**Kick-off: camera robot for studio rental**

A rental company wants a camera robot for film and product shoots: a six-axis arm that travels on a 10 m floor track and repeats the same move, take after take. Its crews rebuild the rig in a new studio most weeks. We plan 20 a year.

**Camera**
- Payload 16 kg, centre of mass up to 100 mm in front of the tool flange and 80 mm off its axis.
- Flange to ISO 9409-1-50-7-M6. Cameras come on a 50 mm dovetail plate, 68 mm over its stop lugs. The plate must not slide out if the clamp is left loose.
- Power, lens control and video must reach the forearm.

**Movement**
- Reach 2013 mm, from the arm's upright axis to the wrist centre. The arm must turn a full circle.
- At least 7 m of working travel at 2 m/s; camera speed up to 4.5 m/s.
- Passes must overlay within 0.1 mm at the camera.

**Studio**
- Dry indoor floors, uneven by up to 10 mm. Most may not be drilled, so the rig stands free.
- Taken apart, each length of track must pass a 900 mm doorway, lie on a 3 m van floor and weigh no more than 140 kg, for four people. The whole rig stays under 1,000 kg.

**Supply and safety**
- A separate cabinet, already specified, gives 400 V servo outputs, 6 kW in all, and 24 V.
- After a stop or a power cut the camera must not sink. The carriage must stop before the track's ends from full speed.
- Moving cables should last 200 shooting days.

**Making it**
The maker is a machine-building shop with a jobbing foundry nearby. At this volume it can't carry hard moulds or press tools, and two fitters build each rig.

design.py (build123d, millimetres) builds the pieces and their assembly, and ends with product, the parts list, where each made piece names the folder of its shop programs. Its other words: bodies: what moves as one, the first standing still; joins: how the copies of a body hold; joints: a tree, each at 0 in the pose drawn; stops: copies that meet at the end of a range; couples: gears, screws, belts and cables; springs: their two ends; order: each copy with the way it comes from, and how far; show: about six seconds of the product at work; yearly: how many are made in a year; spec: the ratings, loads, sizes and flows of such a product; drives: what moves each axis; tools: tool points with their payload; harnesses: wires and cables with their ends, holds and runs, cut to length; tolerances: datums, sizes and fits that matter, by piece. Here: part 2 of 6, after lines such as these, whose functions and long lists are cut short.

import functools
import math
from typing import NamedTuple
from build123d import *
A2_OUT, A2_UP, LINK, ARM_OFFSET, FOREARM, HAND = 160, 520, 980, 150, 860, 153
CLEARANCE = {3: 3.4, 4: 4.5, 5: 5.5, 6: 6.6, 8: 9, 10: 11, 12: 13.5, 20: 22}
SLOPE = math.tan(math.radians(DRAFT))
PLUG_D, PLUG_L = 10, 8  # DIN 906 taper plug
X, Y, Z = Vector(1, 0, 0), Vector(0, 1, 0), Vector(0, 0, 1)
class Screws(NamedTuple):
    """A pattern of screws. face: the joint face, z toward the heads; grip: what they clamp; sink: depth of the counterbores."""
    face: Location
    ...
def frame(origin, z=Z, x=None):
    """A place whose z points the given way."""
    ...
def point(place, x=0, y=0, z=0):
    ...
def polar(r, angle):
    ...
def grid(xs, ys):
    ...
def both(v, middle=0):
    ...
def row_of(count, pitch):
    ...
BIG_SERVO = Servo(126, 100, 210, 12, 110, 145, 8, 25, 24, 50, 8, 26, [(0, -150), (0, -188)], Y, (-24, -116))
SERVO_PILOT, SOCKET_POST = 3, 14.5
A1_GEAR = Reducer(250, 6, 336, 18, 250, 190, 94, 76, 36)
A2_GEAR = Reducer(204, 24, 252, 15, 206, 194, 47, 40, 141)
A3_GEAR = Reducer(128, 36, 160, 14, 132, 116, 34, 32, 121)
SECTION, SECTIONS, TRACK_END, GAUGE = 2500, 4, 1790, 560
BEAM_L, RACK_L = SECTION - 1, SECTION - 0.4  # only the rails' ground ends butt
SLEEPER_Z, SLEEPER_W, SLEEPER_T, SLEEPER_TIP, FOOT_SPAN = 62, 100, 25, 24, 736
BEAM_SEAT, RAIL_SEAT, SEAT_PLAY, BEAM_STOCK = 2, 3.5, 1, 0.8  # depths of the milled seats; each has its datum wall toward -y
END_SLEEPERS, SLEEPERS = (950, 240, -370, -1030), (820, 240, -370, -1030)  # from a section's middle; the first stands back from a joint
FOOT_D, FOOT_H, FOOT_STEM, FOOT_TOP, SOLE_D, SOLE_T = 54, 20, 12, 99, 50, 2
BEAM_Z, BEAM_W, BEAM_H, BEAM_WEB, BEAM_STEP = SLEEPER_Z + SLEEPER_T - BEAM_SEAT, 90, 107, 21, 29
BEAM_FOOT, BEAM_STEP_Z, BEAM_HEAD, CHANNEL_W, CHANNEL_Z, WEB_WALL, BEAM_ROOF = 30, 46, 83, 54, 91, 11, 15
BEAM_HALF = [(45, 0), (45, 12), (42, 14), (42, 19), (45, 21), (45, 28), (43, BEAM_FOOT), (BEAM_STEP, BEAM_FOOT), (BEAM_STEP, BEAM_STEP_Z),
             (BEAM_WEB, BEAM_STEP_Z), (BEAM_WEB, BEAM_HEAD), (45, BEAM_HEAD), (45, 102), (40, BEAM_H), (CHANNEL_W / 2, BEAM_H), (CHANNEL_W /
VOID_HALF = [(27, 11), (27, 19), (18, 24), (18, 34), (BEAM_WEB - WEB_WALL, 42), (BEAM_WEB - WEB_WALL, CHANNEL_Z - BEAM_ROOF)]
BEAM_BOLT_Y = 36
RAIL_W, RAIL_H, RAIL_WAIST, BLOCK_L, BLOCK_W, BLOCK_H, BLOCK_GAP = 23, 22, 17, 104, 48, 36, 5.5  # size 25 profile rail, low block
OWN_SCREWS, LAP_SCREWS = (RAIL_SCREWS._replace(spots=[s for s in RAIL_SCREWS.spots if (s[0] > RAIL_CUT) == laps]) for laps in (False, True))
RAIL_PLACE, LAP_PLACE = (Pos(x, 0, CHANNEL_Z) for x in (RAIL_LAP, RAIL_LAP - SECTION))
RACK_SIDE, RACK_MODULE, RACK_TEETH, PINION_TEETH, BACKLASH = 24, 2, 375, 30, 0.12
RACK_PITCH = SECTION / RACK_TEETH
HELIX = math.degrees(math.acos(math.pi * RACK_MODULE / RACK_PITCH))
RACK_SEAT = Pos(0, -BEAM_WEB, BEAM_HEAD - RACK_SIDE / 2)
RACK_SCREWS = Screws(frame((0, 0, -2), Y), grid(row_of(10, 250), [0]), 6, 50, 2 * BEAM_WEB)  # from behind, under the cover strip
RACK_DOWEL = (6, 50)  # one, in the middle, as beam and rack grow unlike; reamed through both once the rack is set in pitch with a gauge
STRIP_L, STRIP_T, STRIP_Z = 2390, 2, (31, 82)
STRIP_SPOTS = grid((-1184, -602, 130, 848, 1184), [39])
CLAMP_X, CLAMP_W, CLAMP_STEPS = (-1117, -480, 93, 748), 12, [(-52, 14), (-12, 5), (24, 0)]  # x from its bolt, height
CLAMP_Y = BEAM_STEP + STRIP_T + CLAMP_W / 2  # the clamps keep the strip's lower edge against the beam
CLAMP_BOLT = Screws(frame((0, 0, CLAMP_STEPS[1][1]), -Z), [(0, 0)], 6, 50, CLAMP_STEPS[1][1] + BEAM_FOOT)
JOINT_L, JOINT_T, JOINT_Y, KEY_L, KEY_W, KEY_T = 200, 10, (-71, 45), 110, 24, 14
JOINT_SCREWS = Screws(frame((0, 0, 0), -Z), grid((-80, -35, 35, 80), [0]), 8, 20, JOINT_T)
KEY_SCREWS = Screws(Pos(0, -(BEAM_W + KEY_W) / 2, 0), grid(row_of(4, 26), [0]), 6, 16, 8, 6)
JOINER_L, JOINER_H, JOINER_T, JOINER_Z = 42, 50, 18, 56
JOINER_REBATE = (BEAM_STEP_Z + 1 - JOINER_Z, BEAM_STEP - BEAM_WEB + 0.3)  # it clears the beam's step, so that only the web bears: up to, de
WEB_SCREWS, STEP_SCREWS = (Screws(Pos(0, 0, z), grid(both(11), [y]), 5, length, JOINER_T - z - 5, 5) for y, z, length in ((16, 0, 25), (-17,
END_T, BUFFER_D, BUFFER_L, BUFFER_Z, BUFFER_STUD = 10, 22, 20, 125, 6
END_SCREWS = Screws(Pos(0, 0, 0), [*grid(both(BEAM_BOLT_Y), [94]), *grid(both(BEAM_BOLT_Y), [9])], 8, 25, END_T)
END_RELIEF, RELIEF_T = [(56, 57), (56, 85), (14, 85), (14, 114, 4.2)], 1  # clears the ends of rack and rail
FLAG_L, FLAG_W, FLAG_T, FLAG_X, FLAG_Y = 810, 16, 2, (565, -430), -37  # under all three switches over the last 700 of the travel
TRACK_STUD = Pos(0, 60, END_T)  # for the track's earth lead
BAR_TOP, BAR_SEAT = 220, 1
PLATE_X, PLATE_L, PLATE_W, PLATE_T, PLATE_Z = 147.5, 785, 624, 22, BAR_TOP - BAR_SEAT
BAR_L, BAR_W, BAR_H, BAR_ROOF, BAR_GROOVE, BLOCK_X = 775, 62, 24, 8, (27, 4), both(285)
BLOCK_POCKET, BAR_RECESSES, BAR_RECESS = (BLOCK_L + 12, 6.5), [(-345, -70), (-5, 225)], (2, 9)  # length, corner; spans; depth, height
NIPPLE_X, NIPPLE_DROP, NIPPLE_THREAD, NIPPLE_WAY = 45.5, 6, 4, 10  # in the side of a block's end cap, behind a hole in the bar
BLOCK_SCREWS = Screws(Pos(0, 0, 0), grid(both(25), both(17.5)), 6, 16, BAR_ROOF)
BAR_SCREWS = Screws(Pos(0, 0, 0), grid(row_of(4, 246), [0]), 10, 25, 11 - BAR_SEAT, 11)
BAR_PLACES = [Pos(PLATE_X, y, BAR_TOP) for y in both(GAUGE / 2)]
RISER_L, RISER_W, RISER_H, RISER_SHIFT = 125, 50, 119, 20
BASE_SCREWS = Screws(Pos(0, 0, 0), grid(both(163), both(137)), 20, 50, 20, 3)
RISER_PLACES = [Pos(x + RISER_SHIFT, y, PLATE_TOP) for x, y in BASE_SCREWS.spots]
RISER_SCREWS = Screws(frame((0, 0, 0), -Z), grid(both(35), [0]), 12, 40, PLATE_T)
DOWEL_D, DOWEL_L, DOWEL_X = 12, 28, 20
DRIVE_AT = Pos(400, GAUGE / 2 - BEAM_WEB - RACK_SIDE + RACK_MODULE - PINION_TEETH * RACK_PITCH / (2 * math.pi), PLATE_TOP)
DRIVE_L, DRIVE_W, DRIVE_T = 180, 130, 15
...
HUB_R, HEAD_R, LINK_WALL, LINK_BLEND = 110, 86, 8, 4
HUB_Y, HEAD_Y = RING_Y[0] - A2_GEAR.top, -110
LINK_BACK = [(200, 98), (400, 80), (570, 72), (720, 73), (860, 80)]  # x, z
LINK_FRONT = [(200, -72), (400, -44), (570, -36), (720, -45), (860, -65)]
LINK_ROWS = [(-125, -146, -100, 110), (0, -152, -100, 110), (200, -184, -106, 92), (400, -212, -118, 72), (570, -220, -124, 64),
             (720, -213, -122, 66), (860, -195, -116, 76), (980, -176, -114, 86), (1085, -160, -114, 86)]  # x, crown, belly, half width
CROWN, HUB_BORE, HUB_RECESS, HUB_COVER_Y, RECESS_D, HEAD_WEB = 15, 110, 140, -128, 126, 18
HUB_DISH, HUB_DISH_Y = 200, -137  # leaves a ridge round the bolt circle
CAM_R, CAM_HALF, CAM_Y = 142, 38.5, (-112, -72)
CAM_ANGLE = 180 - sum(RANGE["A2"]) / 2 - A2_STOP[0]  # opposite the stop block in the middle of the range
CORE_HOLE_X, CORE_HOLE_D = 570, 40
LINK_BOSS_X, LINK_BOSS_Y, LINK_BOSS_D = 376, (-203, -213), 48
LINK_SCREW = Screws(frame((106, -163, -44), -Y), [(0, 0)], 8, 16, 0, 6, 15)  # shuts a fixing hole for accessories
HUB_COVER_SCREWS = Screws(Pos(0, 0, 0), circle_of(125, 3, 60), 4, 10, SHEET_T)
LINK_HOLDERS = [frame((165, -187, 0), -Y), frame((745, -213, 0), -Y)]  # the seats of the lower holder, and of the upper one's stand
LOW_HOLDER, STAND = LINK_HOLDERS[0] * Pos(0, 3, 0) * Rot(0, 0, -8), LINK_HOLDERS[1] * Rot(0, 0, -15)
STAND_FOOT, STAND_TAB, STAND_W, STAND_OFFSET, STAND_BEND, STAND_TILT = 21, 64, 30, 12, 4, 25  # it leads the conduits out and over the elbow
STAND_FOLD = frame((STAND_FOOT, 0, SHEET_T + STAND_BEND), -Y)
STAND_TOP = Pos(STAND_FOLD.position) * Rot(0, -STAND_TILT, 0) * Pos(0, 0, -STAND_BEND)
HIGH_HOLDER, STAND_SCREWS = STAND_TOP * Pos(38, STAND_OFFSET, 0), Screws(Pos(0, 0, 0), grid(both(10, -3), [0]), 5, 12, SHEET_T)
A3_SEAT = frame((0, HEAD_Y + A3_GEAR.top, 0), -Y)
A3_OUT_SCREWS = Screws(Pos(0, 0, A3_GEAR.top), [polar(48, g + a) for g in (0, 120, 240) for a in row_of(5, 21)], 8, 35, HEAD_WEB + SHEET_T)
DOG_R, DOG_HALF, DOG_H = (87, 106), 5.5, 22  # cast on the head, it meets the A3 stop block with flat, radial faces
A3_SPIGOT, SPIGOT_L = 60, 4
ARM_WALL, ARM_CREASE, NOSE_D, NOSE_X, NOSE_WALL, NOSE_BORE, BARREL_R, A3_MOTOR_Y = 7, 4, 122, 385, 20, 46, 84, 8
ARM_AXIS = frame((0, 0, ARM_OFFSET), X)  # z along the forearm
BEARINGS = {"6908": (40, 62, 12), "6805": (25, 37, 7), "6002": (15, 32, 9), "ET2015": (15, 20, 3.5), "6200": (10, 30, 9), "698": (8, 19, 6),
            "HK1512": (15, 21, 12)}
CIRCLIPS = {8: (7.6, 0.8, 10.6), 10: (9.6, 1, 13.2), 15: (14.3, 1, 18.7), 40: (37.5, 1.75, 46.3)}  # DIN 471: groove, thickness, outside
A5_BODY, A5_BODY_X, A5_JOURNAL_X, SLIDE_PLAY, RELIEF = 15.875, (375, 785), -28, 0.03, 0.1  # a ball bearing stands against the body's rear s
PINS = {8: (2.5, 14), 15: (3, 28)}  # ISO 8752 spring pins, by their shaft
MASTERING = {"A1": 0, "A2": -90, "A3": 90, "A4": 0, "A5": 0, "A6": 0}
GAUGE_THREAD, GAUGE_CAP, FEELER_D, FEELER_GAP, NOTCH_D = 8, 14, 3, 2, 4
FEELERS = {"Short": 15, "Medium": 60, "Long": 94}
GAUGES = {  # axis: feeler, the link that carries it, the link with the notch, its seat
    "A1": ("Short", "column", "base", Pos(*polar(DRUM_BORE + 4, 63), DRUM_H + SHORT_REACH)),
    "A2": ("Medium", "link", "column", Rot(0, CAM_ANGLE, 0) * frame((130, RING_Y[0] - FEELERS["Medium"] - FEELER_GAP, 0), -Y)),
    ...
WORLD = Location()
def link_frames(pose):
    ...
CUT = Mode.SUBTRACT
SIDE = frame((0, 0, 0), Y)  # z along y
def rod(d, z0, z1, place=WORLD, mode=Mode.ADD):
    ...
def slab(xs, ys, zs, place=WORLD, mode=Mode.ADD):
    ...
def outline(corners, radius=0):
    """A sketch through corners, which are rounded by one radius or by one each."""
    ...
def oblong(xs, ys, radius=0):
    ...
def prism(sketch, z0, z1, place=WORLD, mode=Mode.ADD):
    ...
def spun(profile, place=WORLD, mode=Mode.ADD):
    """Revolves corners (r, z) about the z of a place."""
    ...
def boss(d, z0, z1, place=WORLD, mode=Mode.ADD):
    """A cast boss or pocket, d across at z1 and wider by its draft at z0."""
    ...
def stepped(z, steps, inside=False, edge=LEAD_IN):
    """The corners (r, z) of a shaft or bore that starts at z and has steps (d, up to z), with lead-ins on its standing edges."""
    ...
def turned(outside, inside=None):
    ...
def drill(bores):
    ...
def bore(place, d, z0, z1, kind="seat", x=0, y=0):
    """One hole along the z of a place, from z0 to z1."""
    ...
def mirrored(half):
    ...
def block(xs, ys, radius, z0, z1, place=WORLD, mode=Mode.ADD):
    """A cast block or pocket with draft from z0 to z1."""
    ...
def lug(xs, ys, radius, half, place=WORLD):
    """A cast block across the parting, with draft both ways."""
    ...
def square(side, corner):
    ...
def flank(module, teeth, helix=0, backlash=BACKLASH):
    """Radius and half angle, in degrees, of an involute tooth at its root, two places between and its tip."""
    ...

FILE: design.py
def gear_outline(module, teeth, helix=0, backlash=BACKLASH):
    side = flank(module, teeth, helix, backlash)
    with BuildSketch() as sketch:
        with BuildLine():
            for k in range(teeth):
                up, down, after = ([polar(r, 360 * n / teeth + way * a) for r, a in side] for n, way in ((k, -1), (k, 1), (k + 1, -1)))
                ThreePointArc(*up[1:])
                Line(up[3], down[3])
                ThreePointArc(*down[1:])
                Polyline(down[1], down[0], *after[:2])
        make_face()
    return sketch.sketch


def keyway(shaft, key):
    """Width of a DIN 6885 keyway, and its floor from the axis."""
    return key, shaft / 2 + {2: 1, 5: 2.3, 6: 2.8}.get(key, 3.3)


def cut_keyway(shaft, key, z0, z1, way=1):
    slab((0, way * keyway(shaft, key)[1]), both(key / 2), (z0, z1), mode=CUT)


def add_key(shaft, key, z0, z1):
    slab((0, keyway(shaft, key)[1] - 0.3), both(key / 2 - 0.01), (z0, z1))


def slot(length, width):
    """Along x; length is between the centres of its ends."""
    with BuildSketch() as sketch:
        SlotCenterToCenter(length, width)
    return sketch.sketch


def groove(d, z0, z1):
    prism(disc(d + 12, d), z0, z1, mode=CUT)


def clip_groove(shaft, z, way):
    """Floor diameter and span of the groove for a circlip that lies against z, on the side that way gives."""
    d, thickness, _ = CIRCLIPS[shaft]
    return d, *sorted((z, z + way * (thickness + 0.1)))


def pin_bore(shaft, z, across):
    return bore(frame((0, 0, z), X), PINS[shaft][0], across / 2, -across / 2, "through")


def port(place, wall):
    return bore(place, PLUG_D - 1, 0, -wall, "through") + bore(place, PLUG_D, 0, -PLUG_L - 3, "port")


def gauge_bores(axis, thread, sink=0, sink_d=22):
    seat = GAUGES[axis][3]
    return bore(seat, sink_d, sink, 0, "flat") * bool(sink) + bore(seat, GAUGE_THREAD, 0, -thread, "nut")


def notch(axis):
    feeler, carrier, marked, seat = GAUGES[axis]
    frames = link_frames(MASTERING)
    return bore(frames[marked].inverse() * frames[carrier] * seat * Pos(0, 0, -FEELERS[feeler] - FEELER_GAP), NOTCH_D, 0, -NOTCH_D / 2, "notch")


# ================================================================ track
def beam_screws(stations):
    """From under the sleepers into a beam's foot."""
    return Screws(frame((0, 0, 0), -Z), grid(stations, both(BEAM_BOLT_Y)), 8, 45, SLEEPER_T - BEAM_SEAT)


STATIONS = sorted({*END_SLEEPERS, *SLEEPERS})
FLAG_SCREWS = Screws(Pos(0, 0, 0), grid(row_of(4, 260), [0]), 4, 10, FLAG_T)
RACK_DOWEL_BORES = bore(RACK_SEAT * RACK_SCREWS.face, RACK_DOWEL[0], 0, RACK_SCREWS.grip + 1)


def strip_screws(outer):
    return Screws(frame((0, outer * BEAM_STEP, 0), Y * outer, X * -outer), [(-outer * x, z) for x, z in STRIP_SPOTS], 4, 10, STRIP_T)


def clamp_seats(outer):
    return [Pos(x, outer * CLAMP_Y, BEAM_FOOT) for x in CLAMP_X]


def joiner_seat(x, outer):
    return frame((x, outer * BEAM_WEB, JOINER_Z), Y * outer, X * -outer)


def end_seat(way):
    return frame((way * BEAM_L / 2, 0, 0), X * way, Y * way)


def beam_bores(outer):
    bores = OWN_SCREWS.at(RAIL_PLACE).tapped(BEAM_ROOF) + LAP_SCREWS.at(LAP_PLACE).tapped(BEAM_ROOF)
    bores += beam_screws(STATIONS).tapped(BEAM_FOOT) + [b for p in clamp_seats(outer) for b in bore(p, CLEARANCE[CLAMP_BOLT.d], -BEAM_FOOT, 0, "through")]
    bores += strip_screws(outer).tapped(19)
    for way in (1, -1):
        bores += END_SCREWS.at(end_seat(way)).tapped()
        seat = joiner_seat(way * SECTION / 2, outer)
        joint = JOINT_SCREWS.at(Pos(way * SECTION / 2, 0, 0)).tapped(VOID_HALF[0][1]) + WEB_SCREWS.at(seat).tapped(WEB_WALL) + STEP_SCREWS.at(seat).tapped(19)
        bores += [b for b in joint if abs(b.at.X) < SECTION / 2]
    if outer > 0:
        bores += RACK_SCREWS.at(RACK_SEAT).clear()
        bores += [b for x in FLAG_X for b in FLAG_SCREWS.at(Pos(x, FLAG_Y, BEAM_H)).tapped()]
    return bores


def rail_seat():
    return oblong(both(BEAM_L / 2 + 20), (-RAIL_W / 2, RAIL_W / 2 + SEAT_PLAY))


def beam(outer):
    with BuildPart() as part:
        prism(outline(mirrored(BEAM_HALF)), *both(BEAM_L / 2), Plane.YZ.location)
        prism(outline(mirrored(VOID_HALF)), *both(BEAM_L / 2), Plane.YZ.location, CUT)
        prism(rail_seat(), CHANNEL_Z, BEAM_H, mode=CUT)
        drill(beam_bores(outer) + RACK_DOWEL_BORES * (outer > 0))
    return part.part


def make_rack_beam():
    return beam(1)


def make_plain_beam():
    return beam(-1)


def plate(sketch, thickness, bores=()):
    with BuildPart() as part:
        prism(sketch, 0, thickness)
        drill(bores)
    return part.part


def sleeper_outline():
    tip, root = FOOT_SPAN / 2 + SLEEPER_TIP, (GAUGE + BEAM_W) / 2
    return outline(mirrored([(SLEEPER_TIP, -tip, 18), (SLEEPER_W / 2, -root, 20), (SLEEPER_W / 2, root, 20), (SLEEPER_TIP, tip, 18)]))


SLEEPER_BORES = [b for y in both(FOOT_SPAN / 2) for b in bore(WORLD, FOOT_STEM, SLEEPER_T, 0, "nut", y=y)]
SLEEPER_BORES += [b for middle in both(GAUGE / 2) for y in both(BEAM_BOLT_Y, middle) for b in bore(WORLD, CLEARANCE[8], SLEEPER_T, 0, "through", y=y)]


def beam_seats():
    return [oblong(both(SLEEPER_W / 2 + 20), (y - BEAM_W / 2, y + BEAM_W / 2 + SEAT_PLAY)) for y in both(GAUGE / 2)]


def make_sleeper():
    with BuildPart() as part:
        prism(sleeper_outline(), 0, SLEEPER_T)
        for seat in beam_seats():
            prism(seat, SLEEPER_T - BEAM_SEAT, SLEEPER_T, mode=CUT)
        drill(SLEEPER_BORES)
    return part.part


CLAMP_BORES = bore(WORLD, CLEARANCE[CLAMP_BOLT.d], CLAMP_STEPS[1][1], 0, "through")


def make_strip_clamp():
    with BuildPart() as part:
        for (start, height), (stop, _) in zip(CLAMP_STEPS, CLAMP_STEPS[1:]):
            slab((start, stop), both(CLAMP_W / 2), (0, height))
        drill(CLAMP_BORES)
    return part.part


def make_cover_strip():
    with BuildPart() as part:
        with BuildSketch():
            add(oblong(both(STRIP_L / 2), STRIP_Z, 2))
            with Locations(*STRIP_SPOTS):
                Circle(CLEARANCE[5] / 2, mode=CUT)
        extrude(amount=STRIP_T)
    return part.part


JOINT_BORES = JOINT_SCREWS.at(Pos(0, 0, JOINT_T)).clear() + KEY_SCREWS.at(Pos(0, 0, JOINT_T)).tapped(JOINT_T)


def make_joint_plate():
    return plate(oblong(both(JOINT_L / 2), JOINT_Y, 5), JOINT_T, JOINT_BORES)


def make_joint_key():
    return plate(oblong(both(KEY_L / 2), both(KEY_W / 2, point(KEY_SCREWS.face).Y)), KEY_T, KEY_SCREWS.clear())


JOINER_BORES = WEB_SCREWS.clear() + STEP_SCREWS.clear()


def joiner_rebate():
    return oblong(both(JOINER_L / 2 + 10), (-JOINER_H / 2 - 6, JOINER_REBATE[0]))


def make_web_joiner():
    with BuildPart() as part:
        slab(both(JOINER_L / 2), both(JOINER_H / 2), (0, JOINER_T))
        prism(joiner_rebate(), 0, JOINER_REBATE[1], mode=CUT)
        drill(JOINER_BORES)
    return part.part


END_BORES = END_SCREWS.clear() + bore(WORLD, BUFFER_STUD, END_T, 0, "nut", y=BUFFER_Z) + bore(TRACK_STUD, 8, 0, -END_T, "nut")


def end_outline():
    return outline(mirrored([(BEAM_W / 2, 0, 3), (BEAM_W / 2, BEAM_H, 6), (18, BEAM_H, 6), (14, BUFFER_Z + 12, 10)]))


def make_end_plate():
    with BuildPart() as part:
        prism(end_outline(), 0, END_T)
        prism(outline(mirrored(END_RELIEF)), 0, RELIEF_T, mode=CUT)
        drill(END_BORES)
    return part.part


def flag_outline():
    return oblong(both(FLAG_L / 2), both(FLAG_W / 2), 2)


def make_switch_flag():
    return plate(flag_outline(), FLAG_T, FLAG_SCREWS.clear())


# ================================================================ carriage
ON_PLATE, GUARD = Pos(-PLATE_X, 0, -PLATE_Z), DRIVE_AT * Pos(0, 0, -PLATE_T)
PLATE_BORES = [b for p in BAR_PLACES for b in BAR_SCREWS.at(ON_PLATE * p).clear()]
PLATE_BORES += [b for p in BAR_PLACES for x in BLOCK_X for b in BLOCK_SCREWS.at(ON_PLATE * p * Pos(x, 0, 0)).bores(0, 12, 7, "flat", 1)]
PLATE_BORES += [b for p in RISER_PLACES for b in RISER_SCREWS.at(ON_PLATE * p).clear()]
PLATE_BORES += [b for x in SWITCH_X for b in bore(WORLD, SWITCH_D, PLATE_T, 0, "fine", x - PLATE_X, SWITCH_Y)]
PLATE_BORES += GUARD_SCREWS.at(ON_PLATE * GUARD).tapped() + TOW_SCREWS.at(ON_PLATE * TOW).tapped(PLATE_T)
PLATE_BORES += DRIVE_SCREWS.at(ON_PLATE * DRIVE_AT).tapped(PLATE_T) + bore(WORLD, 20, PLATE_T, 0, "through", 0, -266) + bore(ON_PLATE * DRIVE_AT, GEARBOX_PILOT + 12, 0, -PLATE_T, "through")


def bar_seats():
    """The rack side's bar lies against its seat's wall; the other is free to follow its rail."""
    wall, edge = (GAUGE - BAR_W) / 2, PLATE_W / 2 + 4
    return [oblong(both(PLATE_L / 2 + 14), ys) for ys in ((wall, edge), (-edge, SEAT_PLAY - wall))]


def carriage_outline():
    return oblong(both(PLATE_L / 2), both(PLATE_W / 2), 3)


def make_carriage_plate():
    with BuildPart() as part:
        prism(carriage_outline(), 0, PLATE_T)
        for seat in bar_seats():
            prism(seat, 0, BAR_SEAT, mode=CUT)
        drill(PLATE_BORES)
    return part.part


def tow_outline():
    knee = TOW_W / 2 * math.tan(math.radians(TOW_ANGLE / 2))
    left, right = ([(-way * TOW_W / 2, 0, 6), (-way * TOW_W / 2, TOW_ROOT + way * knee, 60), (*tuple(point(TOW_TIP, y=way * TOW_W / 2))[:2], 20)] for way in (1, -1))
    return outline(right + left[::-1])


def make_tow_arm():
    """The holder points the trailing cables away from the track, and their pulling grip is shackled to the eye, 500 outside the sleepers' tips.

    The cabinet stands further out on that side, so the cables' loop lies on the floor beyond the eye.
    """
    return plate(tow_outline(), TOW_T, TOW_BORES + bore(TOW_TIP, TOW_EYE[1], TOW_T, 0, "through", TOW_EYE[0]))


TOW_BORES = TOW_SCREWS.clear() + HOLDER_SCREWS.at(TOW_HOLDER).tapped(TOW_T)
NIPPLE_SEATS = [frame((NIPPLE_X, way * (BLOCK_W / 2 - 1), -NIPPLE_DROP), Y * way) for way in (-1, 1)]  # from a block's top
BAR_BORES = BAR_SCREWS.at(Pos(0, 0, BAR_H)).tapped(BAR_H - BAR_GROOVE[1])
BAR_BORES += [b for x in BLOCK_X for b in BLOCK_SCREWS.at(Pos(x, 0, BAR_H - BAR_ROOF)).clear()]
BAR_BORES += [b for x in BLOCK_X for p in NIPPLE_SEATS for b in bore(Pos(x, 0, BAR_H - BAR_ROOF) * p, NIPPLE_WAY, (BAR_W - BLOCK_W) / 2 + 1, 0, "through")]


def block_pocket(x):
    return oblong(both(BLOCK_POCKET[0] / 2, x), (-BLOCK_W / 2, BLOCK_W / 2 + SEAT_PLAY), BLOCK_POCKET[1])


def bar_recesses():
    return [oblong(span, (-BAR_W / 2 - 14, BAR_RECESS[0] - BAR_W / 2), BLOCK_POCKET[1]) for span in BAR_RECESSES]


def make_bearing_bar():
    with BuildPart() as part:
        slab(both(BAR_L / 2), both(BAR_W / 2), (0, BAR_H))
        slab(both(BAR_L / 2), both(BAR_GROOVE[0] / 2), (0, BAR_GROOVE[1]), mode=CUT)
        for x in BLOCK_X:
            prism(block_pocket(x), 0, BAR_H - BAR_ROOF, mode=CUT)
        for recess in bar_recesses():
            prism(recess, 0, BAR_RECESS[1], mode=CUT)
        drill(BAR_BORES)
    return part.part


RISER_BORES = BASE_SCREWS._replace(face=Pos(-RISER_SHIFT, 0, RISER_H), spots=[(0, 0)]).tapped() + RISER_SCREWS.tapped()
RISER_BORES += bore(WORLD, DOWEL_D, RISER_H, RISER_H - 16, x=DOWEL_X)
RISER_BORES += [b for x, z in grid(both(52), both(40, RISER_H / 2)) for b in bore(frame((x, -RISER_W / 2, z), Y), 8, 0, 14, "tap")]


def make_riser():
    return plate(oblong(both(RISER_L / 2), both(RISER_W / 2)), RISER_H, RISER_BORES)


# The wide screw holes let the pinion be set into the rack.
DRIVE_BORES = DRIVE_SCREWS.bores(DRIVE_T, 12, DRIVE_T, "through") + GEARBOX_SCREWS.at(Pos(0, 0, DRIVE_T)).clear() + bore(WORLD, GEARBOX_PILOT, DRIVE_T, 0)


def make_drive_plate():
    return plate(oblong(both(DRIVE_L / 2), both(DRIVE_W / 2)), DRIVE_T, DRIVE_BORES)


def make_track_pinion():
    # The teeth are drawn at their thinnest; they are hobbed with half that backlash
    twist = 360 * PINION_W * math.tan(math.radians(HELIX)) / (PINION_TEETH * RACK_PITCH)
    with BuildPart() as part:
        add(Solid.extrude_linear_with_rotation(gear_outline(RACK_MODULE, PINION_TEETH, HELIX, 2 * BACKLASH).face(), (0, 0, 0), Z * PINION_W, -twist))
        drill(bore(WORLD, GEARBOX_SHAFT, PINION_W, 0))
        cut_keyway(GEARBOX_SHAFT, GEARBOX_KEY, 0, PINION_W)
    return part.part


def make_pinion_guard():
    """A cup round the pinion that is open toward the rack only."""
    with BuildPart() as part:
        rod(GUARD_FLANGE, -GUARD_SCREWS.grip, 0)
        rod(GUARD_BORE + 2 * GUARD_WALL, -GUARD_H, 0)
        rod(GUARD_BORE, GUARD_WALL - GUARD_H, 0, mode=CUT)
        slab(both(GUARD_FLANGE), (GUARD_MOUTH, GUARD_FLANGE), (-GUARD_H, 0), mode=CUT)
        drill(GUARD_SCREWS.clear())
    return part.part


def turned_part(outside, inside=None, bores=()):
    with BuildPart() as part:
        turned(outside, inside)
        drill(bores)
    return part.part


PINION_WASHER = stepped(0, [(WASHER_D, WASHER_T)]), [(CLEARANCE[10] / 2, 0), (CLEARANCE[10] / 2, WASHER_T)]


def make_pinion_washer():
    return turned_part(*PINION_WASHER)


# ================================================================ base
@functools.cache
def base_skin():
    with BuildPart() as foot:
        block((FOOT_X[0], FOOT_X[1] + STOCK), both(FOOT_HALF), FOOT_CORNER, 0, FOOT_T + 2 * FOOT_BLEND)
        spun([(0, 0), (300, 0), (300, FOOT_T), (DRUM_R + 2, FOOT_T, FOOT_BLEND), (DRUM_R - 2, FOOT_T + 2 * FOOT_BLEND), (0, FOOT_T + 2 * FOOT_BLEND)], mode=Mode.INTERSECT)
    with BuildPart() as skin:
        spun([(0, 0), (DRUM_R + 2, 0), (DRUM_R + 1.4, FOOT_T + 1), (DRUM_R, FOOT_T + 6), (DRUM_R - 4.4, DRUM_H - 16),
              (DRUM_R - 5.4, DRUM_H - 15), (DRUM_R - 5.8, DRUM_H), (0, DRUM_H)])
        block((100, FOOT_X[1] + 10), both(BOX_HALF + 4), 12, 0, BOX_H + STOCK)
        slab((FOOT_X[1], 300), both(200), (0, DRUM_H), mode=CUT)
        add(foot.part)
    return skin.part


@functools.cache
def base_room():
    under = DECK - DECK_T
    with BuildPart() as room:
        spun([(0, 18), (DRUM_BORE + 5, 18, 8), (DRUM_BORE + 2, under, 10), (24, under), (24, DECK + STOCK), (102, DECK + STOCK), (110, DECK - 6),
              (DRUM_BORE + 2, DECK - 6, 8), (DRUM_BORE, DRUM_H + 1), (0, DRUM_H + 1)])
        prism(oblong(both(MOUTH[0] / 2), both(MOUTH[1] / 2), MOUTH[2]), -STOCK - 1, 20)
        prism(oblong((110, FOOT_X[1] - BOX_WALL), both(BOX_HALF - 11), 6), BOX_FLOOR, under - 1)
        prism(oblong((DRUM_R + 2, FOOT_X[1] - BOX_WALL), both(BOX_HALF - 11), 6), under - 2, BOX_H - 22)
        prism(oblong(both(WINDOW[0] / 2), both(WINDOW[1] / 2), 10), -BOX_WALL - 2, 12, PANEL)
    return room.part


def stop_track():
    return oblong(both(STOP_FOOT[0] / 2 + 0.15), both(STOP_TRAVEL + STOP_FOOT[1] / 2 + PAD_SQUEEZE), 5.1)


BASE_DOWELS = [tuple(point(p, DOWEL_X))[:2] for p in RISER_PLACES[2:]]
BASE_BORES = BASE_SCREWS.clear() + A1_OUT_SCREWS.at(A1_SEAT).clear() + FLOOR_SCREWS.tapped() + PANEL_SCREWS.at(PANEL).tapped(BOX_WALL + 2)
BASE_BORES += GUIDE_SCREWS.at(Pos(STOP_X, 0, BOX_H)).tapped() + [b for x, y in BASE_DOWELS for b in bore(WORLD, DOWEL_D + 0.1, 0, 14, x=x, y=y)]
BASE_BORES += bore(WORLD, DECK_RIM_D, DECK + STOCK, DECK_RIM, "flat")
BASE_BORES += bore(WORLD, A1_GEAR.output + 0.1, DECK_RIM, DECK, "flat") + bore(WORLD, SLEEVE_COLLAR, DECK, SLEEVE_LEDGE)
BASE_BORES += bore(WORLD, SLEEVE_D + 1, SLEEVE_LEDGE, DECK - DECK_T, "through")
EYE_TAPS = EYE_SCREWS.at(EYE_SEAT).tapped()
BASE_EARTH = bore(STUDS["base"], 8, -BOX_FLOOR - STOCK, 0, "nut")
DECK_TAPS = [b for p in DECK_HOLES for b in bore(p, PLUG_D, 0, 6 - DECK_T, "fine")]
DRAINS = [b for x in DRAIN_X for b in bore(frame((x, 0, DECK - 1.5), Y), DRAIN_D, *DRAIN_Y, "through")]


def make_base():
    with BuildPart() as part:
        add(base_skin())
        add(base_room(), mode=CUT)
        slab((FOOT_X[1], 300), both(200), (0, DRUM_H), mode=CUT)
        slab((DRUM_R - 2, 300), both(200), (BOX_H, DRUM_H), mode=CUT)
        prism(stop_track(), BOX_H - STOP_FOOT_T - 0.2, BOX_H, Pos(STOP_X, 0, 0), CUT)
        drill(BASE_BORES + DECK_TAPS + DRAINS + EYE_TAPS + BASE_EARTH + EDGE_SCREW.tapped() + notch("A1"))
    return part.part


PILLAR_L, TRUNK_T, TRUNK_Y, TRUNK_EAR = 100, 20, -10, 8  # the loom's clamp stands on four pillars behind the motor socket, and comes out with the plate
TRUNK_SEAT = Pos(point(PANEL, *POWER_AT, -PILLAR_L - TRUNK_T / 2))

TRUNK_SCREWS = Screws(frame((TRUNK_T / 2, 0, 0), -X), POWER_SCREWS.spots, POWER_SCREWS.d, 16, TRUNK_EAR)
TRUNK_AXIS = frame((0, TRUNK_Y, 0), X)
TRUNK_CAP_SCREWS = Screws(Pos(0, TRUNK_Y, -TRUNK_EAR), grid([0], both(32)), 5, 25, 2 * TRUNK_EAR)
PILLAR_TAPS = [b for z0, z1 in ((0, 10), (PILLAR_L, PILLAR_L - 10)) for b in bore(WORLD, POWER_SCREWS.d, z0, z1, "tap")]
ROOF_X, ROOF_HALF, ROOF_H, ROOF_WALL = (-88, 22), BOARD_W / 2 + 6, 35, 3  # the board's cover
ROOF_SCREWS = Screws(Pos(0, 0, 0), grid(both(40, sum(ROOF_X) / 2), [-ROOF_HALF - 7]), 3, 6, ROOF_WALL)
FLOOR_TAPS = [b for pattern in (BOARD_SCREWS, ROOF_SCREWS) for b in pattern.at(Pos(*BOARD_AT, SHEET_T)).tapped(SHEET_T)]


def make_base_floor():
    holes = FLOOR_SCREWS.at(Pos(0, 0, SHEET_T)).clear()
    holes += [b for x, y in WEEP_HOLES for b in bore(WORLD, WEEP_D, SHEET_T, 0, "through", x, y)]
    return plate(oblong(both(FLOOR[0] / 2), both(FLOOR[1] / 2), FLOOR[2]), SHEET_T, holes + FLOOR_TAPS)


def rib_groove(place):
    rod(BUSH_RIB[0] + 0.4, *both(BUSH_RIB[1] / 2 + 0.2), place, CUT)


def clamp_half(way):
    """The upper or lower half of the ring round the loom, with its ears."""
    prism(disc(HOOD_BORE + 14) & oblong(both(40), sorted((0, way * 40))), *both(TRUNK_T / 2), TRUNK_AXIS)
    prism(oblong(both(TRUNK_T / 2), both(40, TRUNK_Y), 4), *sorted((0, way * TRUNK_EAR)))
    rod(HOOD_BORE, *both(TRUNK_T / 2), TRUNK_AXIS, CUT)
    rib_groove(TRUNK_AXIS)
    drill(TRUNK_CAP_SCREWS.clear())


def make_trunk_post():
    y, z = POWER_SCREWS.spots[-1]
    with BuildPart() as part:
        slab(both(TRUNK_T / 2), both(y + 6), (-TRUNK_EAR, 0))
        for side in both(y):
            prism(oblong(both(6, side), both(z + 6), 5), 0, TRUNK_SCREWS.grip, TRUNK_SCREWS.face)
        clamp_half(-1)
        drill(TRUNK_SCREWS.clear())
    return part.part


def make_trunk_cap():
    with BuildPart() as part:
        clamp_half(1)
    return part.part


def make_loom_guide():
    """A round-edged eye under the deck. The loom turns and slides freely in it, and keeps a wide bend."""
    ring = (EYE_BORE + EYE_RIM) / 2
    with BuildPart() as part:
        prism(oblong(both(12), both(30), 4), -EYE_SCREWS.grip, 0)
        prism(oblong(both(12), both(6), 4), ring - EYE_DROP, 0)
        with Locations(frame((0, 0, -EYE_DROP), Y)):
            Torus(ring, EYE_RIM / 2)
        drill(EYE_SCREWS.clear())
    return part.part


def make_board_cover():
    """A roof that keeps the loom off the board. It is open at both ends for air, and leaves the plugs free."""
    outside, inside = (outline(mirrored([(ROOF_HALF - wall, 0), (ROOF_HALF - wall, ROOF_H - wall, 10 - wall)])) for wall in (0, ROOF_WALL))
    with BuildPart() as part:
        prism(outside - inside, *ROOF_X, Plane.YZ.location)
        prism(oblong(ROOF_X, (-ROOF_HALF - 13, 1 - ROOF_HALF)), 0, ROOF_WALL)
        drill(ROOF_SCREWS.clear())
    return part.part


def make_connector_plate():
    with BuildPart() as part:
        with BuildSketch():
            RectangleRounded(PANEL_W, PANEL_H, 8)
            with Locations(POWER_AT):
                RectangleRounded(*POWER_CUT, 3, mode=CUT)
            for at, d in ((DATA_AT, 20.3), *((at, 20.3) for at in GLAND_AT), *((at, 12.3) for at in (*CAMERA_AT, LIMIT_AT)), (point(PANEL_STUD), 8.3)):
                with Locations(at):
                    Circle(d / 2, mode=CUT)
        extrude(amount=SHEET_T)
        drill(PANEL_SCREWS.clear() + POWER_SCREWS.at(Pos(*POWER_AT, SHEET_T)).clear())
    return part.part


def make_resolver_board():
    return plate(oblong(both(BOARD_L / 2), both(BOARD_W / 2)), BOARD_T, BOARD_SCREWS.bores(BOARD_T, 3.2, BOARD_T, "through"))


def trailing_stop_outlines():
    head = STOP_NOSE[0], STOP_NOSE[1] + 2 * (PAD_T - PAD_SQUEEZE)
    return [oblong(both(across / 2), both(along / 2), corner) for (across, along), corner in ((STOP_FOOT, 5.5), (head, 2))]


def pad_recesses():
    return [oblong(sorted((way * STOP_NOSE[1] / 2, way * STOP_FOOT[1] / 2)), (STOP_FOOT_T + 2, STOP_H - STOP_HEAD), STOP_FILLET) for way in (1, -1)]


def make_trailing_stop():
    """Its foot runs in grease, and is too long to cock under the lug's push even when dry."""
    with BuildPart() as part:
        for sketch, height in zip(trailing_stop_outlines(), (STOP_FOOT_T, STOP_H)):
            prism(sketch, 0, height)
        for recess in pad_recesses():
            prism(recess, *both(STOP_NOSE[0]), Plane.YZ.location, CUT)
    return part.part


def guide_outlines():
    return oblong(both(GUIDE_W / 2), both(GUIDE_L / 2), 5), oblong(both(STOP_NOSE[0] / 2 + 0.3), both(STOP_TRAVEL + STOP_NOSE[1] / 2 + PAD_T), 4.2)


def make_stop_guide():
    outside, way = guide_outlines()
    return plate(outside - way, GUIDE_T, GUIDE_SCREWS.clear())


# ================================================================ column
def make_a1_wheel():
    return plate(gear_outline(SPUR_MODULE, SPUR_TEETH[1]), SPUR_W, bore(WORLD, WHEEL_BORE, 0, SPUR_W) + WHEEL_SCREWS.clear())


PINION_Z = (6, A1_MOTOR_Z - SPUR_Z - SPUR_W - 1, A1_MOTOR_Z - SPUR_Z + 1)  # from the motor's flange: shank, teeth, end
PINION_SEAT = (PINION_WEB[0] + 1, PINION_WEB[0] + 1 + BEARINGS["6908"][2])
PINION_STEPS = [(BEARINGS["6908"][0] - 2 * RELIEF, PINION_SEAT[0]), (PINION_SHANK, PINION_Z[1])]
PINION_GROOVES = [clip_groove(BEARINGS["6908"][0], z, way) for z, way in zip(PINION_SEAT, (-1, 1))]


def make_a1_pinion():
    """It stays in the column on its own bearing, between two circlips; the motor's keyed shaft slides into it."""
    with BuildPart() as part:
        turned(stepped(PINION_Z[0], PINION_STEPS, edge=0.1))
        for sizes in PINION_GROOVES:
            groove(*sizes)
        prism(gear_outline(SPUR_MODULE, SPUR_TEETH[0]), *PINION_Z[1:])
        drill(bore(WORLD, BIG_SERVO.shaft, PINION_Z[0], PINION_Z[2]))
        cut_keyway(BIG_SERVO.shaft, BIG_SERVO.key, PINION_Z[0], PINION_Z[2])
    return part.part


SLEEVE_Z, SLEEVE_GROOVE = (DECK - DECK_T - 2, COLUMN_ROOF + 4), (SLEEVE_COLLAR - 3.2, *both(1.4, (SLEEVE_LEDGE + DECK) / 2))
SLEEVE_STEPS = [(SLEEVE_D, SLEEVE_LEDGE), (SLEEVE_COLLAR + SLEEVE_GRIP, DECK), (SLEEVE_D, SLEEVE_Z[1])]
CABLE_SLEEVE = stepped(SLEEVE_Z[0], SLEEVE_STEPS, edge=1), stepped(SLEEVE_Z[0], [(SLEEVE_BORE, SLEEVE_Z[1])], True, 2)


def make_cable_sleeve():
    """A standpipe, pressed into the base against a ledge and sealed by an O-ring, so that no running seal lies under the oil. Its mouths are polished round."""
    return shaft(CABLE_SLEEVE, grooves=[SLEEVE_GROOVE])


@functools.cache
def column_skin():
    with BuildPart() as skin:
        spun(COLUMN_DISC)
        for z, x0, x1, half in NECK:
            with BuildSketch(Plane.XY.offset(z)), Locations(((x0 + x1) / 2, 0)):
                RectangleRounded(x1 - x0, 2 * half, min(half, (x1 - x0) / 2) * 0.9)
        loft()
        fillet(skin.edges(Select.NEW), NECK_BLEND)
        face, back = RING_Y[0] - STOCK, RING_Y[1] + 18
        spun([(0, face), (RING_R - 1.3, face), (RING_R, 0), (RING_R - 0.2, RING_Y[1] + 2, 5), (MOTOR_WELL / 2 + 10, back, 5), (0, back)], A2_AXIS)
        for y in (-face, -RING_Y[1]):
            block((110, A2_STOP[2] + 1), both(33), 8, 0, y, frame((A2_OUT, 0, A2_UP), -Y) * Rot(0, 0, A2_STOP[0]))
        loft([A1_MOTOR * Pos(0, 0, A1_MOTOR_Z - z) * square(side, r) for z, side, r in PEDESTAL], ruled=True)
        lug((150, LUG_R), LUG_Z, 6, LUG_HALF, Plane.XZ.location)
        block(both(22), (295, SHELF_Z + STOCK + 1), 4, 80, 146, Plane.XZ.location)
        block((-164, -90), (295, SHELF_Z + STOCK + 2), 4, 0, 102, Plane.XZ.location)
        block((68, 89), both(5), 3, 130, 166, Pos(0, 0, LUG_Z[0] + 5) * SIDE)  # the ear of the A1 gauge
        boss(MOTOR_WELL - 2 * STOCK, back + 1, A2_MOTOR_Y + STOCK, A2_AXIS, CUT)
    return skin.part


@functools.cache
def column_room():
    with BuildPart() as room:
        spun(GEAR_ROOM)
        rod(SLEEVE_D - 4, COLUMN_Z, COLUMN_ROOF + 12)
        block((62, 112), both(20), 16, 292, 396)
        rod(PINION_WELL, -STOCK - 1, 96, A1_MOTOR)
        prism(disc(PINION_WELL + 2, BEARINGS["6908"][1] - 2 * STOCK), *PINION_WEB, A1_MOTOR, CUT)
        rod(60, 90, A1_MOTOR_Z - COLUMN_Z - 10, A1_MOTOR)
    return room.part


@functools.cache
def shoulder_room():
    with BuildPart() as room:
        boss(A2_GEAR.pilot - 2 * STOCK, RING_Y[0] - STOCK - 1, RING_Y[0] + A2_GEAR.below - 2, A2_AXIS)
        rod(BIG_SERVO.pilot - 2 * STOCK, RING_Y[0], 0, A2_AXIS)
    return room.part


def shelf_seat():
    return oblong(both(45), (-175, SHELF_ROOT + 2), 11)


def rim_plate_seat():
    return oblong(both(42), both(24))


def hood_seat():
    return Pos(0, 0, -SHELF_Z) * HOOD * oblong((-HOOD_L / 2 - 2, 60), both(HOOD_W / 2 + 12), 11)


def stop_dowel_bore(stop):
    return bore(WORLD, STOP_DOWEL[0], 0, STOP_DOWEL[1] / 2 + 1, x=stop[1] + STOP_DOWEL_IN)


def stop_seat_bores(seat, stop, screws):
    place = seat * Rot(0, 0, stop[0])
    return screws.at(place).tapped() + bore(place, STOP_DOWEL[0], 0, -STOP_DOWEL[1] / 2, x=stop[1] + STOP_DOWEL_IN)


RIM_POCKETS = [b for b in A1_CASE_SCREWS.at(A1_SEAT).clear() if b.kind == "flat"]
COLUMN_BORES = {
    "under": bore(A1_SEAT, A1_GEAR.pilot, 0, -A1_GEAR.below - 1) + bore(WORLD, SEAL_D + 4, SEAL_Z - 4, SEAL_Z, "flat")
    + bore(WORLD, SEAL_D, SEAL_Z, SEAL_Z + SEAL_W) + bore(WORLD, SLEEVE_D + 2, SEAL_Z + SEAL_W, SLEEVE_Z[1], "through")
    + A1_CASE_SCREWS.at(A1_SEAT).bores(0, CLEARANCE[12], A1_CASE_SCREWS.grip, "through", 1),
    "top": RIM_POCKETS + SHELF_SCREWS.tapped() + HOOD_SCREWS.at(HOOD).tapped()
    + bore(A1_MOTOR, BIG_SERVO.pilot, 0, SERVO_PILOT + 2) + BIG_SERVO.screws().at(A1_MOTOR).tapped()
    + bore(A1_MOTOR, BEARINGS["6908"][1], PINION_WEB[0], PINION_WEB[0] + BEARINGS["6908"][2] + 1)
    + [b._replace(at=b.at + Vector(b.at.X, b.at.Y).normalized() * 18, d=26) for b in RIM_POCKETS],  # these take the sharp horns off the rim
    "spots": [b for place in (COLUMN_CLAMP, STUDS["column"]) for b in bore(place, SPOT_D, 6, 0, "flat")],
    "gauge": gauge_bores("A1", 14, 26, 32), "oil": [b for sizes in OIL_PORTS for b in port(*sizes)],
    "jacks": [b for x, y in JACK_HOLES for b in bore(WORLD, 8, COLUMN_Z, COLUMN_RIM + 10, "nut", x, y)],
    "near": bore(A2_SEAT, A2_GEAR.pilot, 0, -A2_GEAR.below - 1) + A2_CASE_SCREWS.at(A2_SEAT).tapped()
    + stop_seat_bores(A2_SEAT, A2_STOP, A2_STOP_SCREWS) + RIM_PLATE_SCREWS.at(RIM_PLATE).tapped() + notch("A2"),
    "far": bore(A2_MOTOR, MOTOR_WELL, -42, 0, "flat") + bore(A2_MOTOR, BIG_SERVO.pilot, 0, 18) + BIG_SERVO.screws().at(A2_MOTOR).tapped(17)}


def make_column():
    with BuildPart() as part:
        add(column_skin())
        add([column_room(), shoulder_room()], mode=CUT)
        rod(2 * A2_STOP[2] + 24, 0, 10, A2_SEAT, CUT)
        prism(square(140, 12), -10, 0, A1_MOTOR, CUT)
        for seat in (shelf_seat(), hood_seat()):
            prism(seat, SHELF_Z, SHELF_Z + 10, mode=CUT)
        prism(rim_plate_seat(), 0, 5, RIM_PLATE, CUT)
        drill(sum(COLUMN_BORES.values(), []))
    return part.part


def make_rim_plate():
    sketch = oblong(*(both(side / 2) for side in RIM_PLATE_SIZE), 2) - disc(RIM_PLATE_HOLE)
    return plate(sketch, SHEET_T, RIM_PLATE_SCREWS.clear())


SHELF_BORES = SHELF_SCREWS.clear() + SHELF_BOLTS.at(SHELF_HOLDER).clear() + [b for p in TIE_MOUNTS for b in TIE_MOUNT_BOLT.at(p).clear()]


def tray_corners():
    """The tray's free end is a comb."""
    half, (width, depth) = (TRAY_Y[1] - TRAY_Y[0]) / 2, TIE_SLOT
    comb = [(TRAY_L - deep, y + way * width / 2, 2) for y in TIE_SLOTS for deep, way in ((0, -1), (depth, -1), (depth, 1), (0, 1))]
    return [(TRAY_L, -half, 4), *comb, (TRAY_L, half, 4)]


def fold(radius, thickness, start, angle):
    """The section of a bend."""
    return disc(2 * (radius + thickness), 2 * radius) & outline([(0, 0), *(polar(3 * (radius + thickness), a) for a in (start, start + angle))])


def make_conduit_shelf():
    half = (TRAY_Y[1] - TRAY_Y[0]) / 2
    with BuildPart() as part:
        prism(outline([*grid([TRAY_X], TRAY_Y), *SHELF_NECK[::-1]]), SHELF_Z, SHELF_Z + SHELF_T)
        prism(fold(SHELF_BEND, SHELF_T, -90, TRAY_RISE), -TRAY_Y[1], -TRAY_Y[0], SHELF_FOLD)
        prism(outline([(0, half), (0, -half), *tray_corners()]), -SHELF_T, 0, TRAY)
        drill(SHELF_BORES)
    return part.part


def hood_half(heights):
    with BuildPart() as part:
        with BuildSketch(Plane.YZ):
            with BuildLine():
                eaves = grid(both(HOOD_W / 2), [HOOD_EAVES])
                ThreePointArc(eaves[0], (0, HOOD_H), eaves[1])
                Polyline(eaves[0], *grid(both(HOOD_W / 2), [0]), eaves[1])
            make_face()
        extrude(amount=HOOD_L / 2, both=True)
        fillet(part.faces().sort_by(Axis.X)[-1].edges().sort_by(Axis.Z)[1:], 2)
        length, thick, low = HOOD_CHEEK
        cheek = outline([(-HOOD_L / 2, low), (-HOOD_L / 2, HOOD_EAVES), (-HOOD_L / 2 - length, HOOD_EAVES, 8), (-HOOD_L / 2 - length, low + 6, 4)])
        for y in (-HOOD_W / 2, HOOD_W / 2 - thick):
            prism(cheek, y, y + thick, Plane.XZ.location)
        spun([(0, -45), (HOOD_BORE / 2 + 4, -45), (HOOD_BORE / 2, -10), (HOOD_BORE / 2, 10), (HOOD_BORE / 2 + 4, 45), (0, 45)], HOOD_AXIS, CUT)
        rib_groove(HOOD_AXIS)
        drill([b._replace(d=max(b.d, LIMITER[0] + 0.3)) for b in HOOD_SCREWS.clear()])
        slab(both(2 * HOOD_L), both(HOOD_W), heights, mode=Mode.INTERSECT)
    return part.part


def make_hood_saddle():
    return hood_half((0, HOOD_SPLIT))


def make_cable_hood():
    return hood_half((HOOD_SPLIT, HOOD_H + 1))


def stop_outline(stop, shoulder=0):
    slant, wider = math.tan(math.radians(stop[3])), shoulder / math.cos(math.radians(stop[3]))
    return outline([(r, way * (r * slant + wider)) for r, way in ((stop[1], -1), (stop[2], -1), (stop[2], 1), (stop[1], 1))], 2)


def stop_steps(stop):
    """The outline and height of a block's head, which carries the pads, and of its shoulders."""
    return (stop_outline(stop), stop[4]), (stop_outline(stop, PAD_T - PAD_SQUEEZE), stop[4] - PAD_H - 1)


def stepped_block(stop, screws):
    with BuildPart() as part:
        for sketch, height in stop_steps(stop):
            prism(sketch, 0, height)
        drill(screws.clear() + stop_dowel_bore(stop))
    return part.part


def make_a2_stop_block():
    return stepped_block(A2_STOP, A2_STOP_SCREWS)


def make_a3_stop_block():
    return stepped_block(A3_STOP, A3_STOP_SCREWS)


def make_buffer_pad():
    return plate(oblong(both(PAD_H / 2), both(PAD_W / 2), 2), PAD_T)


# ================================================================ link arm
def link_section(x, crown, belly, half, z0, z1, corner=0):
    """The link across x: an arched crown outside and a shallow vee inside, from z0 to z1."""
    arch = lambda z: (crown + CROWN * (z / half) ** 2, z)
    with BuildSketch(Plane.YZ.offset(x)) as section:
        with BuildLine():
            ThreePointArc(arch(z0), arch(0), arch(z1))
            Polyline(arch(z1), (belly - SLOPE * z1, z1), (belly, 0), (belly + SLOPE * z0, z0), arch(z0))
        make_face()
        if corner:
            fillet([v for v in section.vertices() if abs(v.Y) > 1], corner)
    return section.sketch


ELBOW = Pos(LINK, 0, 0)


@functools.cache
def link_skin():
    hub, head = [polar(HUB_R, a) for a in (88, 180, -78)], [Vector(LINK, 0) + polar(HEAD_R, a) for a in (93, 0, -101)]
    with BuildPart() as cam:
        lug((-CAM_R - 5, -70), (CAM_Y[0], CAM_Y[1] + STOCK + 1), 3, 105)
        rod(2 * CAM_R, -150, 0, SIDE, Mode.INTERSECT)
        prism(outline([(0, 0), *(polar(200, a) for a in both(CAM_HALF, CAM_ANGLE))]), -150, 0, SIDE, Mode.INTERSECT)
    with BuildPart() as dog:
        lug((LINK - DOG_R[1], LINK - DOG_R[0]), (HEAD_Y - 8, HEAD_Y + DOG_H), 3, 12)
        prism(outline([(0, 0), *(polar(200, a) for a in both(DOG_HALF, 180))]), -150, 0, ELBOW * SIDE, Mode.INTERSECT)
    with BuildPart() as skin:
        with BuildSketch(Plane.XZ.offset(90)):
            with BuildLine():
                ThreePointArc(*hub)
                ThreePointArc(*head)
                Spline(hub[0], *LINK_BACK, head[0], tangents=(polar(1, -2), polar(1, 3)))
                Spline(hub[2], *LINK_FRONT, head[2], tangents=(polar(1, 12), polar(1, -11)))
            make_face()
        extrude(amount=150)
        loft([link_section(x, crown, belly, half, -half - 16, half + 16) for x, crown, belly, half in LINK_ROWS], mode=Mode.INTERSECT)
        fillet(skin.faces().sort_by(Axis.Y)[0].edges(), LINK_BLEND)
        boss(LINK_BOSS_D, *LINK_BOSS_Y, Pos(LINK_BOSS_X, 0, 0) * SIDE)
        rod(A2_GEAR.output + 6, HUB_Y - 15, HUB_Y + STOCK, SIDE)
        rod(A3_GEAR.output + 14, HEAD_Y - 15, HEAD_Y + STOCK, ELBOW * SIDE)
        lug((LINK - 116, LINK - 50), (HEAD_Y - 15, HEAD_Y - 1), 3, 16)
        add([cam.part, dog.part])
        for x, y, _ in map(point, LINK_HOLDERS):
            lug(both(28, x), (y - STOCK, y + 15), 3, 16)
    return skin.part


@functools.cache
def link_room():
    wall = LINK_WALL
    shank = [(x, crown + wall, belly - wall, half, front + wall, back - wall) for (x, crown, belly, half), (_, front), (_, back) in zip(LINK_ROWS[2:], LINK_FRONT, LINK_BACK)]
    with BuildPart() as room:
        loft([link_section(*row, corner=5) for row in [(112, -159, -110, 100, -78, 96), *shank]])
        prism(oblong((-125, -109), both(22), 6), 40, 125, Plane.YZ.location)
        prism(oblong((-170, -142), both(22), 6), 850, LINK - 45, Plane.YZ.location)
        rod(HUB_BORE - 2 * STOCK, -175, HUB_Y + 3 * STOCK, SIDE)
        spun([(0, HUB_DISH_Y), (HUB_DISH / 2, HUB_DISH_Y, 2), (HUB_DISH / 2 + 3, -175), (0, -175)], SIDE)
        rod(CORE_HOLE_D - 2 * STOCK, -150, -118, Pos(CORE_HOLE_X, 0, 0) * SIDE)
        floor = HEAD_Y - HEAD_WEB - STOCK
        rod(A3_SPIGOT - 2 * STOCK, floor - 1, HEAD_Y + 3 * STOCK, ELBOW * SIDE)
        spun([(0, floor), (RECESS_D / 2, floor, 3), (RECESS_D / 2 + 14, -200), (0, -200)], ELBOW * SIDE)
    return room.part


HUB_COVER_SEAT = frame((0, HUB_COVER_Y, 0), -Y)
LINK_OUT = frame((0, RING_Y[0], 0), -Y)
LINK_BORES = A2_OUT_SCREWS.at(LINK_OUT).clear() + HUB_COVER_SCREWS.at(HUB_COVER_SEAT).tapped()
LINK_BORES += bore(SIDE, HUB_RECESS, HUB_DISH_Y - 1, HUB_COVER_Y, "flat")
LINK_BORES += bore(ELBOW * SIDE, RECESS_D - 8, HEAD_Y - HEAD_WEB - STOCK - 1, HEAD_Y - HEAD_WEB, "flat")
LINK_BORES += A3_OUT_SCREWS.at(ELBOW * A3_SEAT).bores(0, CLEARANCE[8], HEAD_WEB, "through", 1)
LINK_BORES += gauge_bores("A2", 38, 4, 16) + gauge_bores("A3", 60, 8, 16)
LINK_BORES += bore(SIDE, HUB_BORE, HUB_Y, HUB_COVER_Y) + bore(ELBOW * SIDE, A3_SPIGOT, HEAD_Y, HEAD_Y - HEAD_WEB)
LINK_BORES += bore(Pos(CORE_HOLE_X, 0, 0) * SIDE, CORE_HOLE_D, -122, -135, "flat") + HOLDER_SCREWS.at(LOW_HOLDER).tapped(24) + STAND_SCREWS.at(STAND).tapped(15)
LINK_BORES += LINK_SCREW.bores(LINK_SCREW.sink, LINK_SCREW.sink_d, LINK_SCREW.sink, "flat") + LINK_SCREW.tapped()
LINK_JACKS = [b for x, y, z in ((98, -166, 62), (98, -166, -62), (925, -180, 66)) for b in bore(SIDE, 8, y, y + 68, "nut", x, z)]


def make_link_arm():
    with BuildPart() as part:
        add(link_skin())
        add(link_room(), mode=CUT)
        rod(A2_GEAR.nose + 6, HUB_Y, 0, SIDE, CUT)
        rod(2 * CAM_R + 10, CAM_Y[1], 0, SIDE, CUT)
        slab(both(80, LINK), (HEAD_Y, 0), both(80), mode=CUT)
        for seat in LINK_HOLDERS:
            slab(both(30), both(20), (0, 10), seat, CUT)
        drill(LINK_BORES + LINK_JACKS)
    return part.part


def disc(d, hole=0):
    with BuildSketch() as sketch:
        Circle(d / 2)
        if hole:
            Circle(hole / 2, mode=CUT)
    return sketch.sketch


STAND_BORES = STAND_SCREWS.clear() + STAND_BOLTS.at(HIGH_HOLDER).clear()


def stand_corners():
    """The free corners of the foot, and those of the tab, from the end of the bend."""
    foot = [(-STAND_FOOT, y, 5) for y in both(STAND_W / 2)[::-1]]
    return foot, [*((STAND_TAB, y, 5) for y in both(STAND_W / 2, STAND_OFFSET)), (STAND_OFFSET, STAND_OFFSET + STAND_W / 2, 5)]


def make_holder_stand():
    (foot, tab), edges = stand_corners(), both(STAND_W / 2)
    with BuildPart() as part:
        prism(outline([*foot, *grid([STAND_FOOT], edges)]), 0, SHEET_T)
        prism(fold(STAND_BEND, SHEET_T, -90, STAND_TILT), *edges, STAND_FOLD)
        prism(outline([*grid([0], edges[::-1]), *tab]), -SHEET_T, 0, STAND_TOP)
        drill(STAND_BORES)
    return part.part


def make_hub_cover():
    return plate(disc(HUB_RECESS - 1), SHEET_T, HUB_COVER_SCREWS.clear())


def make_elbow_ring():
    """The bright ring under the heads of the elbow's screws."""
    return plate(disc(RECESS_D - 10, 66), SHEET_T, A3_OUT_SCREWS._replace(face=WORLD, grip=SHEET_T).clear())


# ================================================================ arm housing and forearm
def arm_section(x, width, height, corner, wall=0):
    """The arm housing across x: top and bottom lean from the parting, and a crease runs along each side."""
    w, h, lean = width - wall, height - wall, SLOPE * width
    r, side = max(corner - wall, 4), w - ARM_CREASE
    return ARM_AXIS * Pos(0, 0, x) * outline([(0, -h), (side, lean - h, r), (w, 0), (side, h - lean, r), (0, h), (-side, h - lean, r), (-w, 0), (-side, lean - h, r)])
